We have an integrator who re-equips waterjet gantries at job shops. His first site cuts weld bevels in plate with water and garnet. He needs a two-axis cutting head with its own water valve and a height probe, ready to bolt to the gantry's vertical slide. Expect about 40 a year. The jet must lean up to 50° in any direction and get there from upright within a second. It must turn about the vertical at 300°/s, and 450° in all before it unwinds. The cut point has to stay put while the jet leans, because that gantry is too slow to chase it.

Water comes at 4,000 bar through quarter-inch coned and threaded tube. He stocks 0.35 mm orifices, 7.14 × 76 mm focusing tubes and 3/8 by 1/4 inch garnet hose. There's 96 V DC for the motors, 24 V, and air at 6 bar. A stop must shut the water off, and the head mustn't sag. The slide takes four M8 bolts, 70 mm wide by 55 high, and two 8 mm dowels 70 apart, 28 above the lower bolts. It ends 300 mm above the plate. Stay within 300 mm of the vertical turning axis, 600 mm above the plate and 25 kg. Allow 2 kg for hose pull. In a snag the structure must take 98 N m on the turning axis and 43 N m on the tilting one. The probe should press with less than 25 N and follow plate that lies 5 mm high or 15 mm low. All of it lives in spray and grit.

Aim for €14,000 a head in parts and labour. We're a small turning and milling shop with three-axis machines, and at 40 a year there's no money for patterns or moulds.

The designer's answer:

**What the water, the hoses and a snag do to the head**

1. *Jet.* At 4,000 bar water leaves at √(2 × 4×10⁸ / 1000) ≈ 890 m/s. A 0.35 mm orifice with a flow coefficient of 0.7 passes 0.06 kg/s, so the jet pushes back with about 54 N, along its own line.
2. *Weight.* I allow 4 kg for valve and mixing head, plus 2 kg of hose pull. The snag torques of 98 and 43 N m are far larger, and they size the joints.

**Keeping the cut point still**

3. *Layout.* A plain fork with its pivot 200 mm above the plate moves the cut point 200 × sin 50° = 153 mm, which the gantry would have to chase. A curved rail centred on the cut point avoids that, but puts a long guide in the garnet. I use two rotary axes that meet the jet at the cut point: C vertical, and B inclined. Both can be sealed with round lip seals, and the jet's push gives no torque about either.
4. *Angle.* B stands 30° from C, and the jet 30° from B, so the lean could reach 60°. With 25° each it would just reach 50°, but the tilting speed falls to zero there. At 30° the jet leans 50° after B has turned 115°.
5. *Turning range.* C turns ±270°, which covers 450° without slip rings. The controller turns B ±160°, which leans the jet 59°. Software alone could let B run on and pinch the valve's air hose, so at 165° a tongue on the holder meets a pin in the B seal cover.

**Turning the arm and the tool**

6. *Motors.* A frameless motor of Ø100 × 15 gives 2.4 N m. Direct drive at 98 N m would need 41 times that; at Ø150 the stack would be about 270 mm long. So each axis gets a frameless motor and a hollow strain wave reducer whose crossed roller bearing also carries the load.
7. *C.* 2.4 N m × 50 = 120 N m before losses, for a 98 N m peak. 360°/s needs 3,000 rpm of the motor's 3,400. Some 12 kg hanging 0.12 m off axis, and the jet's sideways 47 N acting 0.4 m below, tilt the bearing with about 33 N m if they add up. That is about 100 N on the most loaded of its 44 rollers. Gravity gives no torque about a vertical axis, so C has no brake.
8. *B.* 0.75 N m × 80 = 60 N m before losses, for a 43 N m peak and 22 N m rated. Gravity asks 6 kg × 9.81 × 0.1 m × sin 30° ≈ 3 N m. The 1 N m brake on the rotor holds up to 80 N m. 270°/s needs 3,600 rpm, all the motor has.
9. *Joints.* Six M5 screws on a 34 mm radius hold the arm: 98 / 0.034 = 2.9 kN, or 480 N each; about 6 kN of preload holds 900 N by friction. The 6 mm key in the tool holder sees 43 / 0.0125 = 3.4 kN on about 25 mm², roughly 140 MPa, half the yield of 6061-T6. B's 6 mm stop pin sees 43 / 0.045 ≈ 960 N, 10 mm below the cover: 960 × 10 / 21 ≈ 460 MPa, and hardened stainless yields above 1,000. At full speed the motor's 72 g rotor alone brings ½ × 0.072 × 8.5² ≈ 2.6 J, which at 960 N needs 2.7 mm of give. The pin has almost none, so a buffer must be worked out before release, and tested.

**Getting water, garnet, air and wires through a turning arm**

10. *C bore.* The reducer's 46 mm bore takes a fixed acetal liner with a 41 mm bore. Six cables and hoses fill a sixth of it. Nothing grips them inside, so they twist over their length up to the gantry's loom.
11. *Water.* Steel tube can't twist through 540°, so there is a swivel on each axis. The C swivel's neck is M16 × 1.5, which quarter-inch coned tube doesn't fit, so a bought union rated for 4,140 bar sits on it and takes the tube. The tubes are bent at 32 mm radius, the least that keeps their rating.
12. *Feedback.* Each drive has its own encoder board, of one design. It counts turns with the machine off, and a home switch checks the count.

**Shutting 4,000 bar**

13. *Valve.* Water pushes the Ø2 needle with 3.14 mm² × 400 MPa = 1,260 N. Disc springs shut it with 1,860 N. Less 250 N of packing drag, 350 N is left over. Air at 6 bar on a Ø70 piston lifts with 2,280 N. When the air goes, the water stops.
14. *Pressure parts.* The nozzle tube is thinnest at Ø13.8 over a Ø5.5 bore. Its combined stress is 1.73 × 400 × 6.3 / 5.3 ≈ 820 MPa. Stainless 316 would yield, so valve body, nozzle tube and mixing body are 17-4PH at 38 HRC, good for about 1,000 MPa.

**Touching the plate beside the nozzle**

15. *Probe.* A wire ring round the nozzle, Ø48 outside, hangs from a ball spline 95.5 mm off C. Lifted, its underside is 6.5 mm above nominal plate, and its stroke is 25 mm. Air at 1 bar on a Ø20 piston gives 31 N; the return spring takes 12 to 22 N of it. A sealed sensor reads the travel.

**Making 40 a year from bar and plate**

- Bracket, lower ring, arm, holder, hub cover, gland wedge and probe block: 6061 milled from solid. It cuts far faster than 316, which the €14,000 aim needs. The 30° faces are cut on an angle plate. Pocket corners are 10 mm in the bracket, 6.5 in the arm and 4.5 or more in the holder, to suit ordinary cutters.
- Housings, other covers, top collar, C output flange, slinger, motor carrier, rotor shafts, actuator and post: 6061, turned. Seats that must run true are cut in one chucking.
- B output shaft, sleeve, nuts, tube guide, garnet inlet, probe foot, head clamp and swivel bracket: 316, turned or milled.
- Pressure parts: 17-4PH, turned and milled, with narrow ground sealing lands. The valve seat is hardened 420 with a lapped cone.
- Water tubes: cold-worked 316, threaded left-hand, bent and coned.
- Liner, bronze backup ring and brass probe piston: turned. Probe rod and ring: sawn, bent and welded.
- Encoder boards: FR4, two per head.
- Bought: motors, reducers, brake, swivels, feed union, stop pin, ball spline, sensors, seals, disc springs, needle and cutting consumables.

**Order of assembly**

1. Screw the C reducer under the bracket. Add carrier, stator, rotor, encoder board and home switch.
2. Fit output flange, lower ring and seal from below.
3. Plug in the pigtails while the C housing hangs above its seat, then screw it down.
4. Build the B drive in its housing, and the valve and mixing head separately.
5. On the bench, join B drive, arm, holder, cutting head, swivels and tubes.
6. Pass the arm's lines up the C bore, raise the arm and fix its six screws. Fit the swivel's bracket and the feed's union from above, then the hub cover.
7. Fit probe block, post and ring. Pressure-test behind a guard and calibrate the cut point.

For service, the focusing tube comes out downward once the nozzle nut is off. The needle comes out from above, after the actuator's lid, springs and piston.

**Check against the brief**

- Lean of 50°: met, 59°.
- Upright to 50° within a second: 115 / 270 = 0.43 s on B, and up to 180 / 360 = 0.5 s on C to choose the direction, plus about 0.2 s to reach speed; to be tested. The 0.5 s holds if C starts within 90° of mid-travel, which the controller has to ensure.
- Turning at 300°/s: geared for 360; to be tested. 450° in all: met, 540°.
- Still cut point: true by geometry; machining errors to be tested and calibrated out.
- 4,000 bar: static stress in the nozzle tube is inside yield by a fifth. The valve body's crossing bores about triple its 400 MPa hoop stress to 1,200 MPa, past yield, so autofrettage has to be worked out for them before release. They, the sealing lands and fatigue are to be tested.
- Stop: missed until C has a mechanical stop and B's stop a buffer, since an overrun of either could pinch the valve's air hose. With the hose whole, the cabinet vents the valve and cuts the brake's 24 V. The springs then shut the water and the brake holds B.
- Slide pattern, water tube, hose and consumables: met, with bolts 70 × 55 mm, dowels 70 apart and 28 above the lower bolts, quarter-inch coned ports, a 7 mm barb, 0.35 mm orifice and 7.14 × 76 mm tube. The union at the water inlet comes with each head, and adds to its cost.
- Radius of 300 mm: 271 mm at full lean, without the valve's air fittings and hoses. Low elbows that keep these within the 29 mm left have to be drawn, then tested. The 271 mm is more than the 254 mm to the slide's face, but the leaning valve passes over 100 mm under the slide's end.
- Height of 600 mm: met, 556 mm to the feed's union; the feed and the loom go on upward. Mass of 25 kg: about 19 kg estimated; to be weighed.
- 2 kg hose allowance: met. Pulling sideways at the valve's lid it gives 20 N × 0.17 m = 3.4 N m, and the tool's own weight 2 N m, against 22 on B. Snag torques: to be tested; the arm's screws and the key hold by the sums above.
- Probe under 25 N: on plate lying 5 mm high, 31 of air − 13 of spring + 3 of weight = 21 N, give or take 3 N of seal drag. That lets the regulator give at most 0.03 bar too much, or it must be set lower; to be tested.
- Plate 15 mm low: met, 18.5 mm. Plate 5 mm high: the ring gives way by 6.5 mm, but the upright nozzle is only 3 mm off, so the gantry must lift in time; its lifting speed is to be asked for, and this tested.
- Spray and grit: to be tested.
- €14,000: not costed, which must be done before release. Machining from stock, the shared encoder board and reducers with built-in bearings serve it.

Trade-offs, of which I accept only the B motor's speed and the dry valve:

- C is limited only in software, since a fixed pin can't allow a full turn. An overrun could tear the 96 V cable or pinch the valve's air hose so that a stop can't vent it, so C needs a mechanical stop before any head is released. A loose dog between a fixed pin and a turning one could allow the 540°; its room, its guide and the blow it must take have to be worked out. The model doesn't yet have this stop.
- The loom must first grip the lines 1.2 m above the head, which leaves them about 200° of twist a metre. The integrator must be asked for that room, and the hoses' life under twist tested.
- The B motor has no speed in reserve.
- The cabinet must add 5 V and a 3.6 V cell for the encoder boards, and 3 V AC and a 1 bar regulator for the probe. The integrator has yet to agree.
- At 50° the nozzle's edge is 0.9 mm off the plate, and at 59° only 0.4 mm. Whether his gantry holds height that closely is an open question to him. The lifted ring clears the nozzle nut by 1.1 mm.
- Without water, 6 bar has only 90 N over the compressed springs, so a dry valve may not open fully.

design.py (build123d, millimetres) builds the pieces and their assembly, and ends with product, the parts list, where each made piece names the folder of its shop programs. Its other words: bodies: what moves as one, the first standing still; joins: how the copies of a body hold; joints: a tree, each at 0 in the pose drawn; stops: copies that meet at the end of a range; couples: gears, screws, belts and cables; springs: their two ends; cables: drawn only; order: each copy with the way it comes from, and how far; show: about six seconds of the product at work; stands: false if it is held, hung or bolted down; mounted: what a wall, door or bench holds; part_of: the larger machine; yearly: how many are made in a year; spec: the ratings, loads, sizes and flows of such a product; drives: what moves each axis; tools: tool points with their payload; unit: two parts of one bought reducer or screw. Part 1 of 5:

FILE: design.py
"""Two-axis waterjet cutting head with height probe.

The C axis, the B axis and the jet meet at the tool point. A name that ends in _Z is a
distance from that point, along the axis that the piece sits on. A turned section is a list
of corners (diameter, height) or (diameter, height, chamfer).
"""
import math

from build123d import *


# ---------------------------------------------------------------- axes and pose
LEAN = 30  # between C and B, and between B and the jet
C_POSE, B_POSE = 23, 137  # from arm along +x, and from jet upright
C_TRAVEL, B_TRAVEL = 270, 165  # each way; B's ends at its stop pin
TOOL_POINT = -0.6  # on the top face of the work; the tilted nozzle's tip is at zero
PROBE_X = -95.5
PROBE_STROKE, VALVE_LIFT = 25, 1.5

# ---------------------------------------------------------------- shop standards
FIT = 0.03  # off a pilot or a bonded shaft
COVER_FIT = 0.15  # off the wide pilot of a cover or a housing, and off a seat that the needle centres
PRESS = 0.08  # on a pressed shaft
BOND = 0.05  # on a stator's bore
EDGE = 0.5  # lead-in chamfer
DOWEL_D, DOWEL_TIGHT, DOWEL_EASY = 4, 3.98, 4.02  # the pin, and its holes as reamed
DOWEL_SLOT, DOWEL_SLOT_DEEP = 1, 8.5
PITCH = {3: 0.5, 4: 0.7, 5: 0.8, 6: 1, 8: 1.25}
CLEAR = {3: 3.4, 4: 4.5, 5: 5.5, 6: 6.6, 8: 9}
SINK = {3: 6.5, 4: 8, 5: 10, 6: 11, 8: 15}
HEAD = {3: (5.5, 2.5), 4: (7, 3), 5: (8.5, 4), 6: (10, 5)}  # ISO 4762 head and key
CORD, GROOVE_W, GROOVE_DEEP = 1.5, 2, 1.2  # O-rings, squeezed by a fifth

# ---------------------------------------------------------------- water line: 1/4 inch coned and threaded, 4000 bar
TUBE_D, TUBE_WALL = 6.35, 2.1
TUBE_BEND = 32  # the least radius at which the tube keeps its rating
TUBE_TIP_D, TUBE_ANGLE, CONE_ANGLE = 3.2, 59, 60  # the tube's cone and its port's, which meet in a line at the tip
TUBE_RISE, CONE_RISE = (0.5 / math.tan(math.radians(angle / 2)) for angle in (TUBE_ANGLE, CONE_ANGLE))  # length of a cone by its diameter
TUBE_CONE_L = (TUBE_D - TUBE_TIP_D) * TUBE_RISE
TUBE_THREAD, TUBE_PITCH = 14, 0.907  # 1/4-28 UNF, left hand
PORT_D, PORT_PITCH, PORT_THREAD = 14.29, 1.411, 11  # 9/16-18 UNF gland thread
PORT_DRILL, PORT_FLOOR, PORT_CONE, PORT_BORE = 12.9, 13.5, 4.35, 3
PORT_TIP = PORT_FLOOR + (PORT_CONE - TUBE_TIP_D) * CONE_RISE  # from the port's face to the tube's tip
COLLAR_D, COLLAR_FROM, COLLAR_TO = 9.5, 3.5, 13  # from the tube's tip
GLAND_FROM, GLAND_HEX, GLAND_TO, GLAND_AF = 5, 18, 26, 15.9
WEEP_D = 2  # lets a leak out before it loads a thread

# ---------------------------------------------------------------- bought drive parts
C_GEAR = dict(ratio=50, flange=114, thick=9, pcd=106, screw=4, body=98, depth=27.5, out_z=21, length=55.5,
              bore=46, shaft=50, out_d=82, out_pcd=64, in_d=58, in_pcd=52, in_end=33.5, spline=81.3, roller=5, rollers=44, bearing=65)
B_GEAR = dict(ratio=80, flange=84, thick=7, pcd=74, screw=3, body=64, depth=28.5, out_z=20, length=56.5,
              bore=19, shaft=25, out_d=54, out_pcd=40, in_d=32, in_pcd=25.5, in_end=35.5, spline=43.2, roller=4, rollers=36, bearing=37)
GEAR_SCREWS, INPUT_SCREWS, INPUT_THREAD = 12, 6, 4.5
RACE_GAP, RACE_Z, CUP_WALL, TEETH_FROM, TEETH_W = 0.9, 11, 0.5, -19, 11
BEARING_W, BEARING_GAP, BALL_D, BALLS, FRONT_BEARING_Z = 7, 2.8, 3.5, 18, 6  # 61810 and 61805
GEAR_PILOT = 0.8  # rim round the reducer's output face
C_MOTOR = dict(d=100, stack=15, ends=6, gap_d=75, bore=62, rim=2.5, slots=24, poles=28)
B_MOTOR = dict(d=70, stack=10, ends=5, gap_d=51, bore=40, rim=2, slots=18, poles=20)
AIR_GAP, MAGNET_OVER = 0.6, 2
C_LEADS, B_LEADS = 140, 160  # where the leads leave each stator
C_SCALE = dict(bore=58, d=86, chip_r=38.7, pairs=64, spacer=8)  # nonius encoder discs, with poles 2 wide
B_SCALE = dict(bore=28, d=45, chip_r=18.4, pairs=32, spacer=5)
SCALE_T, SCALE_SKIRT, SCALE_GAP = 2.4, 3, 1.6  # the gap to the board leaves 0.7 under its chips
BOARD_T = 1.6
BOARD_OUTLINE = [(-4.5, -24), (18, -24), (20, -22), (20, 22), (18, 24), (-4.5, 24)]  # about the reading chip
BOARD_HOLES = [(13, -13), (13, 13)]
BOARD_PLUG, THERMISTOR_PLUG, HOME_PLUG = (9.4, 21.5), (5.4, -21.5), (12.9, -21.5)
BRAKE_D, BRAKE_H, BRAKE_BORE, BRAKE_LUG_R, BRAKE_LUG_T = 76, 14, 46, 42, 4
BRAKE_LUGS = (0, 144, -144)
BRAKE_DISC_D, BRAKE_DISC_UP = 64, 2.5
C_EARTH, B_EARTH, EARTH_SEAT = (53.2, 165), (42, 55), (7, 0.3)  # radius and angle of each earth screw; B's seat is left bare in anodising
LUG_T, LUG_L, LUG_BARREL_D = 0.8, 10, 3.2
SEALING_WASHER, TOOTHED_WASHER = (4.1, 7, 1), (3.2, 6, 0.4)
CONNECTOR_AT, CONNECTOR_TURN, CONNECTOR_SIZE, CONNECTOR_FOOT_T, CONNECTOR_FROM = (53.2, 205), 15, (9, 24, 12), 2, 5  # in C's motor leads

# ---------------------------------------------------------------- the lines that pass through C
B_CABLE_D, SENSOR_CABLE_D, PROBE_HOSE_D, AIR_HOSE_D, GARNET_HOSE_D = 9, 4, 4, 6, 9.5  # the garnet's hose is 3/8 x 1/4 inch
CLIP_D, CLIP_W, CLIP_T, CLIP_SCREW_X, CLIP_END, CLIP_AT, CLIP_TURN = 16, 12, 1.4, 16, 22, (-108, 16), 115  # holds three hoses under the beam

# ---------------------------------------------------------------- ring bracket
BRACKET_Z, BRACKET_T, BRACKET_D, BRACKET_REACH = 412, 34, 165, 254
BACK_T, BACK_DROP = 20, 53
GUSSET_T, GUSSET_FROM = 12, 92
WINDOW_W, WINDOW_FROM, WINDOW_TO, WINDOW_R = 106, 104, 234, 10
RELIEF_DEEP = 18  # between the gussets, from below
RECESS_D, RECESS_DEEP = 146, 3
FRAME_HOLES = [(side * x, y) for side in (-1, 1) for x, y in ((63, 169), (63, 154), (63, 121), (73, 86), (73, 64))]
SLIDE_BOLTS = [(x, z) for x in (-35, 35) for z in (-38, 17)]  # M8 to the gantry's slide
SLIDE_DOWELS = [(-35, -10), (35, -10)]  # 8 H7
C_SEAT_Z = BRACKET_Z + RECESS_DEEP
DECK_Z = BRACKET_Z + BRACKET_T

# ---------------------------------------------------------------- lower ring and C output flange
LOWER_D, LOWER_T, LOWER_CORNER = 178, 38, 66
LOWER_BOSS_D, LOWER_BOSS_T = 120, 12
SEAM_DOWN, SEAM_W, SEAM_DEEP = 14, 0.5, 0.4
LOWER_ROOM_D, LOWER_ROOM_DEEP = 138, 34
LOWER_LIP_D, LOWER_LIP_H = 142, 2.8  # inside the O-ring
LOWER_SCREW_R, LOWER_SCREWS, LOWER_SINK = 77.5, 6, 6
C_SEAL, C_SEAL_Z = (80, 100, 10), 366
ARM_Z = 358
FLANGE_H = C_SEAT_Z - C_GEAR["out_z"] - ARM_Z
FLANGE_PILOT_D, FLANGE_PILOT_H = 52, 3
FLANGE_RIM_D, FLANGE_RIM_FROM, FLANGE_RIM_TO = 132, 26, 32  # carries the home target
FLANGE_SINK, FLANGE_SEAL_UP = 25, 6
LINER_PLAY = 0.5  # the flange turns round the liner, which swells when warm and wet
ARM_SCREW_R, ARM_SCREW_AT, ARM_DOWEL_AT = 34, (45, 105, 135, -135, -105, -45), 75
HOME_R, HOME_AT, HOME_L, HOME_THREAD = 60.5, 60, 30, 13  # C's home switch
HOME_GAP = 0.7  # set by its thread, with a feeler gauge
HOME_Z = ARM_Z + FLANGE_RIM_TO + 4 + HOME_GAP

# ---------------------------------------------------------------- C housing and what it hides
C_HOUSING_H, C_FOOT_D, C_TOP_D, C_CONE_FROM, C_CONE_TO = 79, 158, 152, 17, 58
C_ROOM_D, C_ROOF = 130, 5
C_SCREW_R, C_SCREWS, C_SCREW_SINK_D, C_SCREW_GRIP = 71, 8, 7.5, 32
SOCKET_FACE, SOCKET_X, SOCKET_UP, SOCKET_FLAT_FROM = 72, 13, 57, 42
SOCKET_THREAD, SOCKET_TAIL = 16, 11
TOP_Z = DECK_Z + C_HOUSING_H
TOP_D, TOP_NECK_D, TOP_H, TOP_NECK_H, TOP_BORE = 93, 90, 15, 7, 52
TOP_PILOT_D, TOP_PILOT_H, TOP_SCREW_R = 68, 24, 38.5
COLLAR_GROOVE_R, CUP_GROOVE_R = 42.75, 27  # O-rings under the collar and on the liner
LEDGE_T, LEDGE_Y, LEDGE_CORNER = 8, -13, 4.5  # in the collar's bore, for the swivel's bracket
CARRIER_D, CARRIER_H, CARRIER_FLANGE_T, CARRIER_SCREWS = 113, 38, 6, 6
C_STACK_Z = 458
C_INPUT_Z = C_SEAT_Z + C_GEAR["in_end"]
CARRIER_TOP_Z = DECK_Z + CARRIER_H
C_BOARD_Z = CARRIER_TOP_Z + C_SCALE["spacer"]
C_ROTOR_BORE, ROTOR_FLOOR, ROTOR_PILOT = 58, 4.5, 3
LINER_Z = TOP_Z - TOP_PILOT_H
LINER_D, LINER_BORE, LINER_CUP_D, LINER_CUP_BORE, LINER_CUP_H = 44, 41, 53, 50, 43
LINER_FLANGE_D, LINER_FLANGE_T, LINER_SCREW_R, LINER_L = 69, 4, 31, LINER_Z - ARM_Z
C_SWIVEL_Z = LINER_Z + LEDGE_T
C_SWIVEL_D, C_SWIVEL_L, C_SWIVEL_AF, C_SWIVEL_NECK, C_SWIVEL_TOP, C_SPINDLE_L = 22, 38, 19, 16, 23, 16
STAY_W, STAY_T, STAY_SCREW, STAY_DOWELS = 29, 8, (0, -20.5), [(-9, -19), (9, -19)]  # the swivel's bracket takes the 35 N m of the feed's union
SWIVEL_NUT_AF, SWIVEL_NUT_T = 22, 5  # leaves 10 of the neck's M16 x 1.5 to that union
FEED_UNION_Z, FEED_UNION_L = C_SWIVEL_Z + STAY_T + SWIVEL_NUT_T + 0.5, 34
FEED_NOSE = C_SWIVEL_Z + C_SWIVEL_TOP - 1 - FEED_UNION_Z  # halfway down the chamfer in the neck's mouth

# ---------------------------------------------------------------- arm
HUB_D, HUB_T, HUB_FLAT = 110, 26, -47
SEAT_Z = 273  # on B: the face that carries the B housing
B_D, SEAT_T, LIP_D, LIP_T = 114, 39, 124, 10
BEAM_UNDER, BEAM_OVER = 16, 55  # above the seat
RAMP_OVER, RAMP_UNDER, CHEEK_COVE = (-69, -46), (-74, -48), 4.5
BEAM_POCKET_W, BEAM_POCKET_FROM, BEAM_POCKET_STEP, BEAM_POCKET_R = 84, -132, -80, 6.5
BEAM_POCKET_LOW, BEAM_POCKET_HIGH = 33, 42  # its two ceilings
CHANNEL_W, CHANNEL_FROM, CHANNEL_HIGH = 32, -165, 40  # cable way to the hub
HUB_ROOM_D, HUB_ROOF, HUB_BORE, HUB_GRIP = 52, 7, 46, 15
TUBE_SLOT_W, TUBE_SLOT_FROM, TUBE_SLOT_TO, TUBE_SLOT_DEEP = 10, -19, 86, 40
B_ROOM_D, B_ROOM_H, B_PILOT_H = 92, 29, 3
B_SCREW_R, B_SCREWS, B_SCREW_GRIP, B_GROOVE_R = 50.5, 5, 34, 54.6
COVER_T, COVER_TO, COVER_FLOOR, COVER_ROOM_W, COVER_GRIP = 20, 32, 4, 52, 8
COVER_SCREWS = [(x, side * y) for side in (-1, 1) for x, y in ((-6, 47), (-35, 33))]
ARM_TUBE_CORNER_Z, ARM_TUBE_RISE = 321, 19

# ---------------------------------------------------------------- B housing and what it hides
B_HOUSING_L = 102
B_FOOT_Z = SEAT_Z - B_HOUSING_L
B_GEAR_Z, B_STACK_Z, B_GEAR_ROOM_D = 211, 252, 86
B_OUTPUT_Z, B_INPUT_Z = B_GEAR_Z - B_GEAR["out_z"], B_GEAR_Z + B_GEAR["in_end"]
B_DECK_Z = SEAT_Z + B_PILOT_H
B_POCKET_R, B_POCKET_W, B_POCKET_ARC, B_POCKET_DEEP, B_POCKETS = 44, 13, 38, 45, (108, 180, 252)
B_NOTCH_W, B_NOTCH_DEEP = 10, 9  # for the motor leads
B_COVER_D, B_COVER_T, B_COVER_PILOT, B_COVER_SCREW_R, B_COVER_SCREWS, B_COVER_GRIP = 104, 10, 5, 47.5, 6, 6
B_SEAL, B_SEAL_UP = (35, 52, 7), 5
B_STOP_R, B_STOP_PIN, B_STOP_PIN_Z = 47, (6, 24), 156.5  # in the cover, opposite the holder's tongue when the jet is upright
TONGUE_FROM, TONGUE_TO, TONGUE_UP = 24, 50, 16
TONGUE_W = 2 * B_STOP_R * math.sin(math.radians(B_TRAVEL)) - B_STOP_PIN[0]  # meets the pin at each end of B's travel
B_HOME_AT, B_HOME_SIZE, B_HOME_SCREWS, B_HOME_NOTCH_D = 135, (8, 22, 5), (-7.5, 7.5), 8  # B's home switch sees a notch in the shaft
B_HOME_WAY, B_HOME_WAY_D, B_HOME_WAY_L = (44.5, 165), 5, 34  # for its lead
SLINGER_D, SLINGER_T, SLINGER_Z = 80, 4, 169
B_ROTOR_BORE = 33
B_BOARD_Z = B_DECK_Z + BRAKE_H + B_SCALE["spacer"]
B_CAP_Z = SEAT_Z + SEAT_T
B_CAP_D, B_CAP_H, B_CAP_NECK_D, B_CAP_NECK_H = 69, 11, 66, 5
B_CAP_PILOT_D, B_CAP_PILOT_H, B_CAP_SCREW_R, B_CAP_GRIP = 44, 5, 28, 7
GUIDE_D, GUIDE_HEAD_D, GUIDE_H, GUIDE_THREAD, GUIDE_L, GUIDE_BORE = 27, 24, 6, 14, 12, 7
GUIDE_BUSH_D, GUIDE_BUSH_L = 7.94, 6.35
WEDGE_X, WEDGE_Z, WEDGE_W, WEDGE_H, WEDGE_T, WEDGE_BODY_W = -54.5, 252, 33, 36, 4, 20
WEDGE_NOSE, WEDGE_SHOULDER = (-24.5, 3), (-9.5, 18)  # the gland's face lies between them
WEDGE_SCREWS = [(y, z) for y in (-13, 13) for z in (-12.5, 12.5)]
WEDGE_BORE, WEDGE_WAY, WEDGE_WAY_D = 10, -6.5, 14
WEDGE_GROOVE_AT, WEDGE_GROOVE_R = -5.7, 10  # the O-ring lies round the slanted bore's mouth
CABLE_GLAND_THREAD, CABLE_GLAND_L = 16, 21
B_SWIVEL_Z, B_SWIVEL_INLET_Z, B_SWIVEL_FACE = 342.5, 399, -23
B_SWIVEL_NUT, B_SWIVEL_CASE, B_SWIVEL_RIM, B_SWIVEL_HEAD = (19, 13), (52, 35.5), (55, 41.5), (40, 67.5)  # size and top

# ---------------------------------------------------------------- B output shaft and holder
SHAFT_D, SHAFT_FLANGE_D, SHAFT_FLANGE_T, SHAFT_BORE, SHAFT_THREAD = 25, 58, 7.5, 8, 14
SLEEVE_D = 38
SLINGER_SEAT_D, SLEEVE_SEAL_UP = 36, 29  # the slinger passes over the seal's track
HOLDER_Z, HOLDER_T, HOLDER_W, HOLDER_FRONT, HOLDER_TAIL, HOLDER_BACK = 149, 21, 56, -26.5, 33.5, -4
HOLDER_POCKET_W, HOLDER_POCKET_DEEP, HOLDER_POCKET_DOWN, HOLDER_R = 34, 9, 16, 4.5
NUT_ROOM_W, NUT_ROOM_H, NUT_ROOM_TO, NUT_ROOM_R = 44, 26, -19, 6.5
SHAFT_L = B_OUTPUT_Z - HOLDER_Z + HOLDER_T - 1
KEY_W, KEY_L, KEY_DEEP, KEY_Z = 6, 16, 3.5, 139.5  # DIN 6885, one size down for the hollow shaft
SHAFT_NUT_D, SHAFT_NUT_AF, SHAFT_NUT_H, SHAFT_NUT_L = 32, 27, 8, 16.5
SHAFT_NUT_BORE = 6.5  # centres the water tube in its O-ring
HAIRPIN_Z, HAIRPIN_Y = 85, 92

# ---------------------------------------------------------------- mixing head
CLAMP_Z, CLAMP_T, CLAMP_GAP = 85, 24, 0.5
CAP_EAR, CAP_CROWN, CAP_WAIST, CAP_CROWN_W, CAP_COVE, CLAMP_SCREW_Y = -14.5, -21, 14.5, 8.5, 4.5, 21
CLAMP_DIMPLES = [(13.5, -20.5), (24.5, -2)]
CLAMP_SCREW_X, CLAMP_GRIP, CLAMP_DOWELS = 32, 8, [(37, -9), (37, 9)]
MIXER_D, MIXER_SHOULDER_D, MIXER_AF, MIXER_SHOULDER_H, MIXER_NECK_D, MIXER_NECK_FROM, MIXER_TOP = 30, 35, 32, 15, 22, 20, 27
MIXER_RING_THREAD, MIXER_NOSE_THREAD, MIXER_STEP, MIXER_NOSE = 24, 18, -34, -44
FOCUS_D, FOCUS_L, FOCUS_BORE, FOCUS_TIP_D, STAND_OFF = 7.14, 76, 1, 2.6, 3  # the tip clears the work at full tilt
CHAMBER_D, CHAMBER_L, CHAMBER_BORE, ORIFICE_L, ORIFICE_BORE = 10, 11, 5, 4, 0.35
FOCUS_GUIDE_D = FOCUS_D + 0.02  # ground in line with the chamber's seat
CHAMBER_PIN, CHAMBER_PIN_UP, CHAMBER_PIN_R = (2, 10), 2, 3.7  # keeps the chamber's port on the garnet's way
ORIFICE_ROOM_CORNER = 1.5  # keeps a wall between the weep room and the inlet's thread
CHAMBER_Z = STAND_OFF + FOCUS_L
ORIFICE_Z = CHAMBER_Z + CHAMBER_L
COLLET_Z, COLLET_D, COLLET_TIP_D, COLLET_ANGLE, COLLET_SLIT = 37, 12, 8.4, 50, 1  # too steep to lock in its cone
COLLET_RISE = 0.5 / math.tan(math.radians(COLLET_ANGLE / 2))
NOZZLE_NUT_Z, NOZZLE_NUT_D, NOZZLE_NUT_TIP_D, NOZZLE_NUT_CONE, NOZZLE_NUT_L = 32, 25, 10, 7, 18
RING_NUT_D, RING_NUT_T = 45, 10
INLET_Z, INLET_LEAN, INLET_SEAT, INLET_L, INLET_D = 79, 40, 24, 20, 9
INLET_THREAD, INLET_THREAD_L, INLET_TAPPED, INLET_BORE = 7, 8, 9, 4
BARB_FROM, BARB_AT, BARB_D, BARB_ROOT_D = 10, 15, 7, 6.2  # for a hose of 1/4 inch bore
PLUG_HEAD_T, PLUG_TAB_D, PLUG_TAB_L, PLUG_EYE_D, PLUG_EYE_UP = 2, 6, 7, 3, 5.5
PLUG_BORE = 6.5  # a rubber cap on the barb: about 5 N on and off
KEY_RING_D, KEY_RING_WIRE, BEAD_D, BEAD_PITCH, CHAIN_Y, CHAIN_LOW = 14, 1.4, 3.2, 5, 58, 106
LOCK_NUT_Z, LOCK_NUT_D, LOCK_NUT_AF, LOCK_NUT_L = 106, 33, 30, 18

# ---------------------------------------------------------------- nozzle tube, valve and actuator
STEM_TUBE_Z = ORIFICE_Z + ORIFICE_L
STEM_TUBE_THREAD, STEM_TUBE_NECK_D, STEM_TUBE_AF, STEM_TUBE_D = 16, 21.5, 19, 24.5
STEM_TUBE_NECK_FROM, STEM_TUBE_NECK_TO = 31, 42
STEM_TUBE_HEAD_D, STEM_TUBE_HEAD_FROM, STEM_TUBE_HEAD_TO, STEM_TUBE_L, STEM_TUBE_BORE = 28, 72, 77, 84, 5.5
STEM_TUBE_NOSE_D, STEM_TUBE_LAND_D, SEAT_LAND_D, LAND_RELIEF = 14, 7.5, 7, 0.6  # narrow lands seal metal on metal
UNION_Z, UNION_L, UNION_AF, UNION_D = 157, 30, 36, 41
VALVE_Z, VALVE_H, VALVE_AF, VALVE_D, VALVE_PORT_Z = 190, 25.5, 55, 62, 202
VALVE_THREAD, VALVE_BELOW, VALVE_ABOVE, VALVE_BORE = 30, 17, 38, 4
VALVE_SEAT_Z, VALVE_SEAT_D, VALVE_SEAT_T, VALVE_SEAT_BORE = STEM_TUBE_Z + STEM_TUBE_L, 14, 6, 1
SEAT_BAND_D = 1.5  # outside it the water lifts the shut needle with 550 N
NEEDLE_D, NEEDLE_L, NEEDLE_TIP_D, NEEDLE_HEAD_D, NEEDLE_HEAD_L = 2, 56, 0.4, 5, 8
NEEDLE_SOCKET_D = NEEDLE_HEAD_D + 0.3  # the needle is loose in it and finds its seat; the water keeps it against the piston
PACKING_D, PACKING_L, BACKUP_D, BACKUP_L, BACKUP_FLANGE_T, BACKUP_RELIEF_D = 7, 2.5, 18, 16.5, 14, 2.5  # the packing drags 250 N and thrusts 14 kN
PACKING_LIP_D, PACKING_LIP_L, ENERGISER_BORE, ENERGISER_CORD = 5.4, 1.3, 5, 1  # an O-ring round the packing's lip preloads it
CAN_Z, CAN_NECK_D, CAN_NECK_H, CAN_D, CAN_H, CAN_PIN_UP = 216, 53, 20, 91, 66, 4.5
CAN_SEAL_D = 50  # an O-ring between can and valve keeps garnet off their thread
CAN_BORE, CAN_FLOOR, CAN_THREAD, CAN_THREAD_FROM, CAN_MOUTH_D, CAN_MOUTH = 70, 26, 72, 52, 86, 5
AIR_WAY_R, AIR_WAY_D = 40, 4.5  # down the can's wall to below the piston
LID_Z, LID_D, LID_T, LID_RIM_T, LID_TOP_D = CAN_Z + CAN_H, 95, 6, 4, 78
LID_PIN_R, LID_PIN_D, LID_PORT_R = 31, 6, 28
AIR_PORT_D, AIR_PORT_PITCH, AIR_PORT_DRILL, AIR_PORT_DEEP = 9.73, 0.907, 8.8, 7  # G1/8
LID_PILOT_L, LID_ROOM_D, LID_DUCT_DOWN = 21.5, 42.5, 6
PISTON_Z, PISTON_T, PISTON_ROD_D, PISTON_ROD_L, PISTON_BOSS_D = 243.5, 8, 8, 13, 20
DISC_D, DISC_BORE, DISC_T, DISCS, DISC_STACK = 40, 20.4, 1.5, 10, 20.5  # DIN 2093 B40: 1860 N shut, against 1260 N of water
SPRING_SHIM = (30, 42, 1)  # DIN 988
SPRING_Z = PISTON_Z + PISTON_T

# ---------------------------------------------------------------- height probe
BLOCK_W, BLOCK_H, BLOCK_NOSE, BLOCK_SCREW_Y, BLOCK_SCREW_DOWN, BLOCK_GRIP = 56, 45, -25, 22, 12, 53
BLOCK_L = HUB_FLAT - PROBE_X
SCOOP_D, SCOOP_DOWN, SCOOP_ANGLE = 12, 29.5, 10
BLOCK_ROOM_D, BLOCK_ROOF, TUNNEL_D, TUNNEL_DOWN = 30, 4, 12, 14
BLOCK_DOWELS, BLOCK_DOWEL_DOWN = (-13, 13), 7
POST_Z = ARM_Z - BLOCK_H
POST_D, POST_RIM_D, POST_RIM_H, POST_CONE_H, POST_SPIGOT_D, POST_SPIGOT_L, POST_SET_UP = 33, 49, 7, 22, 40, 19, 9
UPPER_L, MIDDLE_L, LOWER_L, POST_GROOVE_DOWN, POST_SCREW_DOWN = 62, 80, 93, 14, 8
MIDDLE_Z = POST_Z - UPPER_L
LOWER_Z = MIDDLE_Z - MIDDLE_L
POST_JOINT_D, POST_JOINT_L, POST_THREAD_L, POST_BORE = 26, 16, 12, 18
SENSOR_DOWN, SENSOR_D, SENSOR_L, SENSOR_ROOM_D, POST_AIR_Y = 12, 8, 61, 29, -9.5
CYLINDER_D, PROBE_PISTON_T, SPRING_WELL = 20, 12, 10
PROBE_PISTON_Z = MIDDLE_Z - POST_JOINT_L - PROBE_PISTON_T
PLUNGER_D, PLUNGER_Z, PLUNGER_STUB, PLUNGER_ROOM_D = 12, 46, 8, 14
PLUNGER_FLAT, PLUNGER_FLAT_L, PLUNGER_CORNER = 4.5, 5, 1.6  # clocks the foot
SPLINE_Z, SPLINE_D, SPLINE_L, SPLINE_BALL_D, SPLINE_BALL_R = 79, 21, 54, 2.4, 6.3  # a ball spline takes the ring's drag, 100 off its axis
SPLINE_KEYWAY, DOG_D, DOG_L = (15, 2), 3.5, 2.5  # for a set screw's dog point
SCALLOP_D, SCALLOP_Y, SCALLOP_PAST, BREATHER_Z, BREATHER_AT = 12, 6.5, 3, 152, 75  # the bellows breathes past the nut and through a filter
PROBE_SPRING_D, PROBE_SPRING_WIRE, PROBE_SPRING_COILS, PROBE_SPRING_FREE = 16, 1.2, 14, 93  # lifts 12 to 22 N
CUP_BORE, CUP_W, CUP_GROOVE_W, CUP_UP = 14, 2.55, 3, 4  # the piston's lip seal drags about 3 N
PROBE_SPRING_L = PROBE_PISTON_Z - LOWER_Z + SPRING_WELL
FOOT_Z, FOOT_D, FOOT_H, FOOT_NECK_D, FOOT_L, FOOT_FLAT = 37.5, 22, 11, 17, 19, 10.5
BELLOWS_D, BELLOWS_ROOT_D, BELLOWS_FOLDS, BELLOWS_FROM, BELLOWS_TO, BELLOWS_WALL = 47, 39, 5, 60, 77, 0.8
CUFF_D, CUFF_BEAD_D, CUFF_BEAD_Z, TOE_D, TOE_BEAD_D, TOE_BEAD_Z = 38, 44, 87, 19, 23, 51
CUFF_TIE, TOE_TIE, TIE_AT = (79.5, 3.6, 1.2), (53.5, 2.5, 1), -60  # height, width and thickness of each cable tie
RING_D, RING_WIRE, RING_X, RING_Z = 44, 4, 8, 8.5  # lifted, it clears the nozzle at every tilt
ROD_W, ROD_T, ROD_Z, ROD_HOLE_D, ROD_HOLE_X = 6, 4, 44, 1.5, 3
ROD_LIFT = 1.8  # its end stands above the ring's underside, and passes over a kerf

UP, DOWN = (Align.CENTER, Align.CENTER, Align.MIN), (Align.CENTER, Align.CENTER, Align.MAX)
FLIP = Rot(180, 0, 0)

# ---------------------------------------------------------------- frames, all but POST with their origin at the tool point
BASE = Pos(0, 0, TOOL_POINT)
ARM = BASE * Rot(0, 0, C_POSE)
B_AXIS = ARM * Rot(0, LEAN, 0)
HOLDER = B_AXIS * Rot(0, 0, B_POSE)
JET = HOLDER * Rot(0, -LEAN, 0)
POST = ARM * Pos(PROBE_X, 0, 0)
SIN, COS, TAN = (f(math.radians(LEAN)) for f in (math.sin, math.cos, math.tan))


def up(z):
    return Pos(0, 0, z)


def polar(r, angle):
    return r * math.cos(math.radians(angle)), r * math.sin(math.radians(angle))


def circle_of(r, count, start=0):
    return [polar(r, start + 360 * k / count) for k in range(count)]


def radial(r, angle, z):
    """On a round face, looking outward."""
    return Rot(0, 0, angle) * Pos(r, 0, z) * Rot(0, 90, 0)


def corners(profile):
    """The (radius, height) points of a turned section, with its chamfers cut."""
    points = [Vector(p[0] / 2, p[1]) for p in profile]
    out = []
    for k, (point, given) in enumerate(zip(points, profile)):
        if len(given) == 2:
            out.append(point)
        else:
            out += [point + (other - point).normalized() * given[2] for other in (points[k - 1], points[(k + 1) % len(points)])]
    return [(p.X, p.Y) for p in out]


def section(profile):
    with BuildSketch(Plane.XZ) as sketch:
        with BuildLine():
            Polyline(*corners(profile), close=True)
        make_face()
    return sketch.sketch


def groove(d, floor, start, end):
    return [(d, start), (floor, start), (floor, end), (d, end)]


def seal_groove(d, z, shaft=None):
    """For an O-ring at z: in a shaft, listed upward, or in the bore round a shaft, listed downward."""
    if shaft:
        return groove(d, shaft + 2 * GROOVE_DEEP, z + GROOVE_W / 2, z - GROOVE_W / 2)
    return groove(d, d - 2 * GROOVE_DEEP, z - GROOVE_W / 2, z + GROOVE_W / 2)


def thread(male, d, pitch, start, end):
    """A thread between two points, or between two heights on the axis."""
    start, end = ([0, 0, p] if isinstance(p, (int, float)) else list(p) for p in (start, end))
    return {"male": male, "d": d, "pitch": pitch, "from": start, "to": end}


def core(d, pitch):
    return d - pitch


def hole(d, depth):
    Cylinder(d / 2, depth, align=DOWN, mode=Mode.SUBTRACT)


def tapped(d, depth, pitch=None):
    pitch = pitch or PITCH[d]
    hole(d, depth)
    hole(core(d, pitch), depth + 2 * pitch)


def sunk(size, grip, above, sink=None):
    """For a cap screw whose head bears here: clearance through the grip, room above the head."""
    hole(CLEAR[size], grip)
    Cylinder((sink or SINK[size]) / 2, above, align=UP, mode=Mode.SUBTRACT)


def water_port(depth):
    hole(PORT_D, PORT_THREAD)
    hole(PORT_DRILL, PORT_FLOOR)
    with Locations(up(-PORT_FLOOR)):
        Cone(0, PORT_CONE / 2, PORT_CONE * CONE_RISE, align=DOWN, mode=Mode.SUBTRACT)
    hole(PORT_BORE, depth)


def flats(across, z, turn=0):
    """What a hexagon's flats take off a round piece."""
    with BuildSketch(Plane.XY.offset(z)) as sketch:
        Circle(across)
        RegularPolygon(across / 2, 6, major_radius=False, rotation=turn, mode=Mode.SUBTRACT)
    return sketch.sketch


def hexagon(across):
    with BuildSketch() as sketch:
        RegularPolygon(across / 2, 6, major_radius=False)
    return sketch.sketch


def turned(profile):
    with BuildPart() as piece:
        revolve(section(profile), Axis.Z)
    return piece.part


def ring(bore, d, length):
    return turned([(bore, 0), (d, 0), (d, length), (bore, length)])


def face_groove(r):
    return ring(2 * r - GROOVE_W, 2 * r + GROOVE_W, GROOVE_DEEP)


# ================================================================ the fixed group and the C drive
GEAR_HOLES_C = circle_of(C_GEAR["pcd"] / 2, GEAR_SCREWS)
LOWER_HOLES = circle_of(LOWER_SCREW_R, LOWER_SCREWS)
C_HOUSING_HOLES = circle_of(C_SCREW_R, C_SCREWS, 180 / C_SCREWS)
CARRIER_HOLES = circle_of(HOME_R, CARRIER_SCREWS, 30)
TOP_HOLES = circle_of(TOP_SCREW_R, 4, 45)
LINER_HOLES = circle_of(LINER_SCREW_R, 3, 30)
C_BOARD_HOLES = [(C_SCALE["chip_r"] + x, y) for x, y in BOARD_HOLES]
CARRIER_TOP_HOLES = C_BOARD_HOLES + [polar(*C_EARTH), polar(*CONNECTOR_AT)]


def make_ring_bracket():
    half, back = BRACKET_D / 2, BRACKET_REACH - BACK_T
    with BuildPart() as bracket:
        with BuildSketch():
            Circle(half)
            Rectangle(BRACKET_D, BRACKET_REACH, align=(Align.CENTER, Align.MIN))
        extrude(amount=BRACKET_T)
        with BuildSketch(Plane.YZ):  # back plate and gussets
            Polygon((GUSSET_FROM, 0), (back, -BACK_DROP), (BRACKET_REACH, -BACK_DROP), (BRACKET_REACH, 0), align=None)
        extrude(amount=half, both=True)
        with BuildSketch(Plane.XY.offset(RELIEF_DEEP)):  # between the gussets
            with Locations((0, (GUSSET_FROM + back) / 2)):
                RectangleRounded(BRACKET_D - 2 * GUSSET_T, back - GUSSET_FROM, WINDOW_R)
        extrude(amount=-RELIEF_DEEP - BACK_DROP, mode=Mode.SUBTRACT)
        with BuildSketch():
            with Locations((0, (WINDOW_FROM + WINDOW_TO) / 2)):
                RectangleRounded(WINDOW_W, WINDOW_TO - WINDOW_FROM, WINDOW_R)
        extrude(amount=BRACKET_T, mode=Mode.SUBTRACT)
        with Locations(FLIP):
            hole(RECESS_D, RECESS_DEEP)
            hole(C_GEAR["body"], BRACKET_T)
        with Locations([Pos(x, y, RECESS_DEEP) * FLIP for x, y in GEAR_HOLES_C]):
            tapped(4, 9)
        with Locations([Pos(x, y) * FLIP for x, y in LOWER_HOLES]):
            tapped(4, 10)
        with Locations(up(BRACKET_T)):
            with Locations(C_HOUSING_HOLES + CARRIER_HOLES):
                tapped(4, 12)
            with Locations(FRAME_HOLES):
                tapped(6, 10)
        with Locations(Pos(*polar(HOME_R, HOME_AT), RECESS_DEEP) * FLIP):
            hole(5, HOME_THREAD)
            hole(core(5, 0.5), BRACKET_T)
        with Locations(Pos(0, BRACKET_REACH) * Rot(-90, 0, 0)):
            with Locations([(x, -z) for x, z in SLIDE_BOLTS]):
                hole(CLEAR[8], BACK_T)
            with Locations([(x, -z) for x, z in SLIDE_DOWELS]):
                hole(8, BACK_T)
    return bracket.part


def make_lower_ring():
    half = LOWER_D / 2
    with BuildPart() as lower:
        with BuildSketch() as plan:
            Circle(half)
            Polygon((half, 0), (half, LOWER_CORNER), (LOWER_CORNER, half), (-LOWER_CORNER, half), (-half, LOWER_CORNER), (-half, 0), align=None)
        extrude(amount=-LOWER_T)
        with BuildSketch(Plane.XY.offset(-SEAM_DOWN)):
            Circle(LOWER_D)
            add(offset(plan.sketch, -SEAM_DEEP, mode=Mode.PRIVATE), mode=Mode.SUBTRACT)
        extrude(amount=SEAM_W, mode=Mode.SUBTRACT)
        Cylinder(LOWER_BOSS_D / 2, LOWER_T + LOWER_BOSS_T, align=DOWN)
        Cylinder((RECESS_D - COVER_FIT) / 2, RECESS_DEEP - GROOVE_DEEP, align=UP)
        Cylinder(LOWER_LIP_D / 2, LOWER_LIP_H, align=UP)
        with Locations(up(LOWER_LIP_H)):
            hole(LOWER_ROOM_D, LOWER_LIP_H + LOWER_ROOM_DEEP)
        hole(C_SEAL[1], BRACKET_Z - C_SEAL_Z)
        hole(C_SEAL[0] + 1, LOWER_T + LOWER_BOSS_T)  # the narrow gap throws off splash
        with Locations(up(-LOWER_ROOM_DEEP)):
            Cone(C_SEAL[1] / 2, C_SEAL[1] / 2 + 1, 1, align=DOWN, mode=Mode.SUBTRACT)
        with Locations([Pos(x, y, LOWER_SINK - LOWER_T) * FLIP for x, y in LOWER_HOLES]):
            sunk(4, LOWER_T - LOWER_SINK, LOWER_SINK)
    return lower.part


FLANGE_BORE = LINER_D + LINER_PLAY
C_FLANGE = [
    (FLANGE_BORE, -FLANGE_PILOT_H, 1), (FLANGE_PILOT_D - FIT, -FLANGE_PILOT_H, EDGE), (FLANGE_PILOT_D - FIT, 0),
    (C_SEAL[0], 0, 1), (C_SEAL[0], FLANGE_RIM_FROM), (FLANGE_RIM_D, FLANGE_RIM_FROM, EDGE), (FLANGE_RIM_D, FLANGE_RIM_TO, EDGE),
    (C_GEAR["out_d"] + 6, FLANGE_RIM_TO), (C_GEAR["out_d"] + 6, FLANGE_H + GEAR_PILOT), (C_GEAR["out_d"] + FIT, FLANGE_H + GEAR_PILOT),
    (C_GEAR["out_d"] + FIT, FLANGE_H), (C_GEAR["shaft"] + 3, FLANGE_H), (C_GEAR["shaft"] + 3, FLANGE_H - 2), (FLANGE_BORE, FLANGE_H - 2, 1),
    *seal_groove(FLANGE_BORE, FLANGE_SEAL_UP, LINER_D)]
C_OUTPUT_HOLES = circle_of(C_GEAR["out_pcd"] / 2, GEAR_SCREWS)
ARM_HOLES = [polar(ARM_SCREW_R, angle) for angle in ARM_SCREW_AT]


def make_c_output_flange():
    with BuildPart() as flange:
        revolve(section(C_FLANGE), Axis.Z)
        with Locations([Pos(x, y, FLANGE_SINK) * FLIP for x, y in C_OUTPUT_HOLES]):
            sunk(4, FLANGE_H - FLANGE_SINK, FLANGE_SINK)
        with Locations([Pos(x, y) * FLIP for x, y in ARM_HOLES]):
            tapped(5, 12)
        with Locations(Pos(*polar(ARM_SCREW_R, ARM_DOWEL_AT)) * FLIP):
            hole(DOWEL_TIGHT, 9)
        with Locations((*polar(HOME_R, HOME_AT), FLANGE_RIM_TO)):
            hole(4, FLANGE_RIM_TO - FLANGE_RIM_FROM)
    return flange.part


C_STACK_UP = C_STACK_Z - DECK_Z
C_CARRIER = [
    (C_GEAR["body"] - 10, -3), (C_GEAR["body"] - FIT, -3, EDGE), (C_GEAR["body"] - FIT, 0), (C_ROOM_D - COVER_FIT, 0),
    (C_ROOM_D - COVER_FIT, CARRIER_FLANGE_T, 1), (CARRIER_D, CARRIER_FLANGE_T), (CARRIER_D, CARRIER_H, EDGE),
    (C_MOTOR["d"] + BOND, CARRIER_H, EDGE), (C_MOTOR["d"] + BOND, C_STACK_UP), (C_MOTOR["d"] - 3, C_STACK_UP),
    (C_MOTOR["d"] - 3, 4), (C_GEAR["body"] - 10, 4)]


def make_c_motor_carrier():
    with BuildPart() as carrier:
        revolve(section(C_CARRIER), Axis.Z)
        with Locations(up(CARRIER_FLANGE_T)):
            with Locations(CARRIER_HOLES + [polar(HOME_R, HOME_AT)]):  # the last is for the home switch's lead
                hole(CLEAR[4], CARRIER_FLANGE_T)
        with Locations([(x, y, CARRIER_H) for x, y in CARRIER_TOP_HOLES]):
            tapped(3, 8)
    return carrier.part


def rotor_shaft(gear, motor, bore, rotor_up, top):
    """A cup on the reducer's input end; the rotor sits on its shoulder, the encoder's disc on its rim."""
    seat, shoulder = motor["bore"] - FIT, motor["bore"] + 5
    return [
        (gear["bore"], 0), (gear["in_d"] + FIT, 0), (gear["in_d"] + FIT, -ROTOR_PILOT, EDGE), (shoulder, -ROTOR_PILOT, EDGE),
        (shoulder, rotor_up), (seat, rotor_up), (seat, top, EDGE), (bore, top, 0.3), (bore, ROTOR_FLOOR), (gear["bore"], ROTOR_FLOOR)]


C_SCALE_Z, B_SCALE_Z = (z - SCALE_GAP - SCALE_T for z in (C_BOARD_Z, B_BOARD_Z))
C_ROTOR_SHAFT = rotor_shaft(C_GEAR, C_MOTOR, C_ROTOR_BORE, C_STACK_Z - MAGNET_OVER - C_INPUT_Z, C_SCALE_Z - C_INPUT_Z)
C_INPUT_HOLES = circle_of(C_GEAR["in_pcd"] / 2, INPUT_SCREWS)


def make_c_rotor_shaft():
    with BuildPart() as shaft:
        revolve(section(C_ROTOR_SHAFT), Axis.Z)
        with Locations([(x, y, ROTOR_FLOOR) for x, y in C_INPUT_HOLES]):
            hole(CLEAR[3], ROTOR_FLOOR)
    return shaft.part


C_HOUSING = [
    (C_ROOM_D + 2 * GROOVE_W, 0), (C_FOOT_D, 0, EDGE), (C_FOOT_D, C_CONE_FROM), (C_TOP_D, C_CONE_TO), (C_TOP_D, C_HOUSING_H, 0.3),
    (TOP_PILOT_D, C_HOUSING_H, EDGE), (TOP_PILOT_D, C_HOUSING_H - C_ROOF), (C_ROOM_D, C_HOUSING_H - C_ROOF),
    (C_ROOM_D, GROOVE_DEEP), (C_ROOM_D + 2 * GROOVE_W, GROOVE_DEEP)]
SOCKET_PLACES = [Pos(x, SOCKET_FACE, SOCKET_UP) * Rot(-90, 0, 0) for x in (SOCKET_X, -SOCKET_X)]


def make_c_housing():
    with BuildPart() as housing:
        revolve(section(C_HOUSING), Axis.Z)
        with Locations([(x, y, C_SCREW_GRIP) for x, y in C_HOUSING_HOLES]):
            sunk(4, C_SCREW_GRIP, C_HOUSING_H - C_SCREW_GRIP, C_SCREW_SINK_D)
        with Locations([(x, y, C_HOUSING_H) for x, y in TOP_HOLES]):
            hole(CLEAR[4], C_ROOF)
        with Locations(up(C_HOUSING_H - GROOVE_DEEP)):
            add(face_groove(COLLAR_GROOVE_R), mode=Mode.SUBTRACT)
        with Locations((0, SOCKET_FACE, SOCKET_FLAT_FROM)):  # flat for the sockets
            Box(C_FOOT_D, C_FOOT_D, C_HOUSING_H, align=(Align.CENTER, Align.MIN, Align.MIN), mode=Mode.SUBTRACT)
        with Locations(SOCKET_PLACES):
            hole(SOCKET_THREAD, SOCKET_TAIL)
    return housing.part


LEDGE_TOP = LEDGE_T - TOP_PILOT_H
TOP_COLLAR = [
    (C_SWIVEL_D + 2, -TOP_PILOT_H), (TOP_PILOT_D - COVER_FIT, -TOP_PILOT_H, EDGE), (TOP_PILOT_D - COVER_FIT, 0), (TOP_NECK_D, 0),
    (TOP_NECK_D, TOP_NECK_H), (TOP_D, TOP_NECK_H, EDGE), (TOP_D, TOP_H, EDGE), (TOP_BORE, TOP_H, 1), (TOP_BORE, LEDGE_TOP),
    (C_SWIVEL_D + 2, LEDGE_TOP)]


def make_top_collar():
    with BuildPart() as collar:
        revolve(section(TOP_COLLAR), Axis.Z)
        with Locations([Pos(x, y) * FLIP for x, y in TOP_HOLES]):
            tapped(4, 9)
        with Locations([Pos(x, y, -TOP_PILOT_H) * FLIP for x, y in LINER_HOLES]):
            tapped(3, 9)
        with Locations(up(-TOP_PILOT_H)):
            add(face_groove(CUP_GROOVE_R), mode=Mode.SUBTRACT)
        with BuildSketch(Plane.XY.offset(LEDGE_TOP)) as way:  # open to the liner, but for the ledge
            Circle(LINER_CUP_BORE / 2)
            with Locations((0, LEDGE_Y)):
                Rectangle(TOP_BORE, TOP_BORE, align=(Align.CENTER, Align.MAX), mode=Mode.SUBTRACT)
            fillet([v for v in way.vertices() if abs(v.Y - LEDGE_Y) < 0.1], LEDGE_CORNER)
        extrude(amount=-LEDGE_T, mode=Mode.SUBTRACT)
        with Locations(up(LEDGE_TOP)):
            with Locations(STAY_SCREW):
                hole(5, LEDGE_T)
            with Locations(STAY_DOWELS):
                hole(DOWEL_TIGHT, LEDGE_T)
    return collar.part


STAY_AF = C_SWIVEL_AF + 0.1


def make_swivel_bracket():
    """A ring spanner on the swivel's fixed half; the lines swing round it."""
    with BuildPart() as bracket:
        with BuildSketch():
            Rectangle(STAY_W, TOP_BORE, align=(Align.CENTER, Align.MAX))
            Circle((TOP_BORE - 1) / 2, mode=Mode.INTERSECT)
            Circle(STAY_W / 2)
            add(hexagon(STAY_AF), mode=Mode.SUBTRACT)
            with Locations(STAY_SCREW):
                Circle(CLEAR[5] / 2, mode=Mode.SUBTRACT)
            with Locations(STAY_DOWELS[0]):
                Circle(DOWEL_EASY / 2, mode=Mode.SUBTRACT)
            with Locations(STAY_DOWELS[1]):
                SlotCenterToCenter(DOWEL_SLOT, DOWEL_EASY, mode=Mode.SUBTRACT)
        extrude(amount=STAY_T)
    return bracket.part


LINER = [
    (LINER_BORE, -LINER_L, EDGE), (LINER_D, -LINER_L, EDGE), (LINER_D, -LINER_CUP_H), (LINER_CUP_D, -LINER_CUP_H, 1),
    (LINER_CUP_D, -LINER_FLANGE_T), (LINER_FLANGE_D, -LINER_FLANGE_T), (LINER_FLANGE_D, 0, EDGE), (LINER_CUP_BORE, 0, EDGE),
    (LINER_CUP_BORE, 5 - LINER_CUP_H), (LINER_BORE, 5 - LINER_CUP_H, 3)]


def make_bore_liner():
    with BuildPart() as liner:
        revolve(section(LINER), Axis.Z)
        with Locations(LINER_HOLES):
            hole(CLEAR[3], LINER_FLANGE_T)
    return liner.part


def make_encoder_board():
    with BuildPart() as board:
        with BuildSketch():
            Polygon(*BOARD_OUTLINE, align=None)
            with Locations(BOARD_HOLES):
                Circle(3.2 / 2, mode=Mode.SUBTRACT)
        extrude(amount=BOARD_T)
    return board.part


# ================================================================ the arm and the B drive
HUB = up(-SEAT_Z) * Rot(0, -LEAN, 0) * up(ARM_Z)  # the top of the hub, seen from the B seat
HUB_END = HUB * Pos(HUB_FLAT, 0) * Rot(0, -90, 0)  # its flat for the probe block
KNEE_OVER = (SEAT_Z + BEAM_OVER - ARM_Z * COS) / SIN  # where the beam leaves the hub, from the C axis
KNEE_UNDER = (SEAT_Z + BEAM_UNDER - (ARM_Z - HUB_T) * COS) / SIN
B_HOUSING_HOLES = circle_of(B_SCREW_R, B_SCREWS)
B_CAP_HOLES = circle_of(B_CAP_SCREW_R, 4, 45)
CLIP_SEAT = Pos(*CLIP_AT, BEAM_POCKET_HIGH) * Rot(0, 0, CLIP_TURN) * FLIP
CLIP_SCREW = CLIP_SEAT * Pos(CLIP_SCREW_X, 0)


def on_hub(x, z):
    point = (HUB * Pos(x, 0, z)).position
    return point.X, point.Z


ARM_SIDE = [
    on_hub(HUB_FLAT, 0), on_hub(HUB_FLAT, -HUB_T), on_hub(KNEE_UNDER, -HUB_T), (RAMP_UNDER[0], BEAM_UNDER), (RAMP_UNDER[1], 0),
    (RAMP_OVER[1], 0), (RAMP_OVER[1], SEAT_T), (RAMP_OVER[0], BEAM_OVER), on_hub(KNEE_OVER, 0)]


def seat_outline():
    """The round of the B seat, with a cove into each cheek of the beam."""
    reach = B_D / 2 + CHEEK_COVE
    cove_x = -math.sqrt(reach ** 2 - (HUB_D / 2) ** 2)
    with BuildSketch() as sketch:
        with Locations((RAMP_UNDER[1], 0)):
            Rectangle(cove_x * B_D / 2 / reach - RAMP_UNDER[1], HUB_D, align=(Align.MIN, Align.CENTER))
        with Locations([(cove_x, side * HUB_D / 2) for side in (-1, 1)]):
            Circle(CHEEK_COVE, mode=Mode.SUBTRACT)
        Circle(B_D / 2)
    return sketch.sketch

def lip_outline():
    with BuildSketch(Plane.XY.offset(SEAT_T)) as sketch:
        Circle(LIP_D / 2)
        with Locations((RAMP_UNDER[1], 0)):
            Rectangle(-RAMP_UNDER[1], HUB_D, align=(Align.MIN, Align.CENTER))
        fillet([v for v in sketch.vertices() if RAMP_UNDER[1] + 1 < v.X < 0], 10)
    return sketch.sketch


def beam_pocket():
    with BuildSketch() as sketch:
        with Locations((BEAM_POCKET_FROM, 0)):
            Rectangle(-B_D / 4 - BEAM_POCKET_FROM, BEAM_POCKET_W, align=(Align.MIN, Align.CENTER))
        Circle(B_D / 2, mode=Mode.SUBTRACT)
        fillet([v for v in sketch.vertices() if abs(v.Y) > 1], BEAM_POCKET_R)
    return sketch.sketch


def make_arm():
    with BuildPart() as arm:
        with BuildSketch(Plane.XZ):
            Polygon(*ARM_SIDE, align=None)
        extrude(amount=HUB_D / 2, both=True)
        with BuildSketch(Plane(HUB)):  # the round nose of the hub
            Rectangle(HUB_D, 2 * HUB_D, align=(Align.MAX, Align.CENTER))
            Circle(HUB_D / 2, mode=Mode.SUBTRACT)
        extrude(amount=-HUB_T, mode=Mode.SUBTRACT)
        extrude(seat_outline(), amount=SEAT_T - LIP_T)
        extrude(lip_outline(), amount=-LIP_T)
        extrude(beam_pocket(), amount=BEAM_POCKET_LOW, mode=Mode.SUBTRACT)
        with BuildSketch():
            with Locations((BEAM_POCKET_FROM, 0)):
                RectangleRounded(BEAM_POCKET_STEP - BEAM_POCKET_FROM, BEAM_POCKET_W, BEAM_POCKET_R, align=(Align.MIN, Align.CENTER))
        extrude(amount=BEAM_POCKET_HIGH, mode=Mode.SUBTRACT)
        with BuildSketch():
            with Locations((CHANNEL_FROM, 0)):
                RectangleRounded(BEAM_POCKET_STEP - CHANNEL_FROM, CHANNEL_W, BEAM_POCKET_R, align=(Align.MIN, Align.CENTER))
        extrude(amount=CHANNEL_HIGH, mode=Mode.SUBTRACT)
        with Locations(CLIP_SCREW):
            tapped(5, 8.5)

        # the B seat
        with Locations(FLIP):
            hole(B_ROOM_D, B_ROOM_H)
            hole(B_CAP_PILOT_D, SEAT_T)
            Cone(B_ROOM_D / 2, B_ROOM_D / 2 + EDGE, EDGE, align=DOWN, mode=Mode.SUBTRACT)
        with BuildSketch():
            Circle(B_GROOVE_R + GROOVE_W / 2)
            Circle(B_GROOVE_R - GROOVE_W / 2, mode=Mode.SUBTRACT)
        extrude(amount=GROOVE_DEEP, mode=Mode.SUBTRACT)
        with Locations([(x, y, B_SCREW_GRIP) for x, y in B_HOUSING_HOLES]):
            sunk(4, B_SCREW_GRIP, SEAT_T - B_SCREW_GRIP)
        with Locations([(x, y, SEAT_T) for x, y in B_CAP_HOLES]):
            tapped(3, 6.5)

        # the hub
        with Locations(HUB):
            hole(FLANGE_PILOT_D, FLANGE_PILOT_H + 0.5)
            hole(HUB_BORE, HUB_T)
            with Locations(up(-HUB_ROOF)):
                hole(HUB_ROOM_D, 2 * HUB_T)
            with Locations([Pos(x, y, -HUB_GRIP) * FLIP for x, y in ARM_HOLES]):
                sunk(5, HUB_GRIP, 2 * HUB_T)
            with Locations([Pos(x, y, -HUB_T) * FLIP for x, y in COVER_SCREWS]):
                tapped(4, 10)
        with BuildSketch(Plane(HUB)):  # the dowel clocks the arm; the pilot locates it
            with Locations(Rot(0, 0, ARM_DOWEL_AT) * Pos(ARM_SCREW_R, 0)):
                SlotCenterToCenter(DOWEL_SLOT, DOWEL_EASY)
        extrude(amount=-DOWEL_SLOT_DEEP, mode=Mode.SUBTRACT)
        with BuildSketch(Plane(HUB)):  # the water tube drops in here
            with Locations(((TUBE_SLOT_FROM + TUBE_SLOT_TO) / 2, 0)):
                SlotOverall(TUBE_SLOT_TO - TUBE_SLOT_FROM, TUBE_SLOT_W)
        extrude(amount=-TUBE_SLOT_DEEP, mode=Mode.SUBTRACT)
        with Locations(HUB_END):
            with Locations([(-BLOCK_SCREW_DOWN, side * BLOCK_SCREW_Y) for side in (-1, 1)]):
                tapped(6, 14)
            with Locations([(-BLOCK_DOWEL_DOWN, y) for y in BLOCK_DOWELS]):
                hole(DOWEL_TIGHT, 11)
            with Locations((-TUNNEL_DOWN, 0)):
                hole(TUNNEL_D, 4 - HUB_FLAT - HUB_ROOM_D / 2)
    return arm.part


def make_hub_cover():
    with BuildPart() as cover:
        with BuildSketch(Plane.XZ):
            Polygon((HUB_FLAT, 0), (HUB_FLAT, -COVER_T), (COVER_TO, -COVER_T), (COVER_TO, (KNEE_UNDER - COVER_TO) * TAN), (KNEE_UNDER, 0), align=None)
        extrude(amount=HUB_D / 2, both=True)
        with BuildSketch():
            Rectangle(HUB_D, 2 * HUB_D, align=(Align.MAX, Align.CENTER))
            Circle(HUB_D / 2, mode=Mode.SUBTRACT)
        extrude(amount=-COVER_T, mode=Mode.SUBTRACT)
        with BuildSketch():  # room for the tube's bend and the cables
            with Locations((COVER_ROOM_W / 2, 0)):
                SlotCenterToCenter(COVER_ROOM_W, COVER_ROOM_W)
        extrude(amount=COVER_FLOOR - COVER_T, mode=Mode.SUBTRACT)
        with Locations([Pos(x, y, -COVER_GRIP) * FLIP for x, y in COVER_SCREWS]):
            sunk(4, COVER_GRIP, COVER_T - COVER_GRIP)
    return cover.part


B_GEAR_DOWN, B_STACK_DOWN = SEAT_Z - B_GEAR_Z, SEAT_Z - B_STACK_Z
B_HOUSING = [
    (B_COVER_D + 0.4, -B_HOUSING_L), (B_D, -B_HOUSING_L, 1), (B_D, 0), (B_ROOM_D - COVER_FIT, 0), (B_ROOM_D - COVER_FIT, B_PILOT_H, EDGE),
    (B_MOTOR["d"] + BOND, B_PILOT_H, EDGE), (B_MOTOR["d"] + BOND, -B_STACK_DOWN), (B_MOTOR["d"] - 2.5, -B_STACK_DOWN),
    (B_MOTOR["d"] - 2.5, B_GEAR["depth"] - B_GEAR_DOWN), (B_GEAR["body"], B_GEAR["depth"] - B_GEAR_DOWN), (B_GEAR["body"], -B_GEAR_DOWN, EDGE),
    (B_GEAR_ROOM_D, -B_GEAR_DOWN), (B_GEAR_ROOM_D, B_COVER_T - B_HOUSING_L, EDGE), (B_COVER_D + 0.4, B_COVER_T - B_HOUSING_L)]
GEAR_HOLES_B = circle_of(B_GEAR["pcd"] / 2, GEAR_SCREWS)
B_COVER_HOLES = circle_of(B_COVER_SCREW_R, B_COVER_SCREWS, 180 / B_COVER_SCREWS)
BRAKE_HOLES = [polar(BRAKE_LUG_R, angle) for angle in BRAKE_LUGS]
B_BOARD_HOLES = [(B_SCALE["chip_r"] + x, y) for x, y in BOARD_HOLES]
B_HOME_WAY_PLACE = Pos(*polar(*B_HOME_WAY), B_PILOT_H - B_POCKET_DEEP)
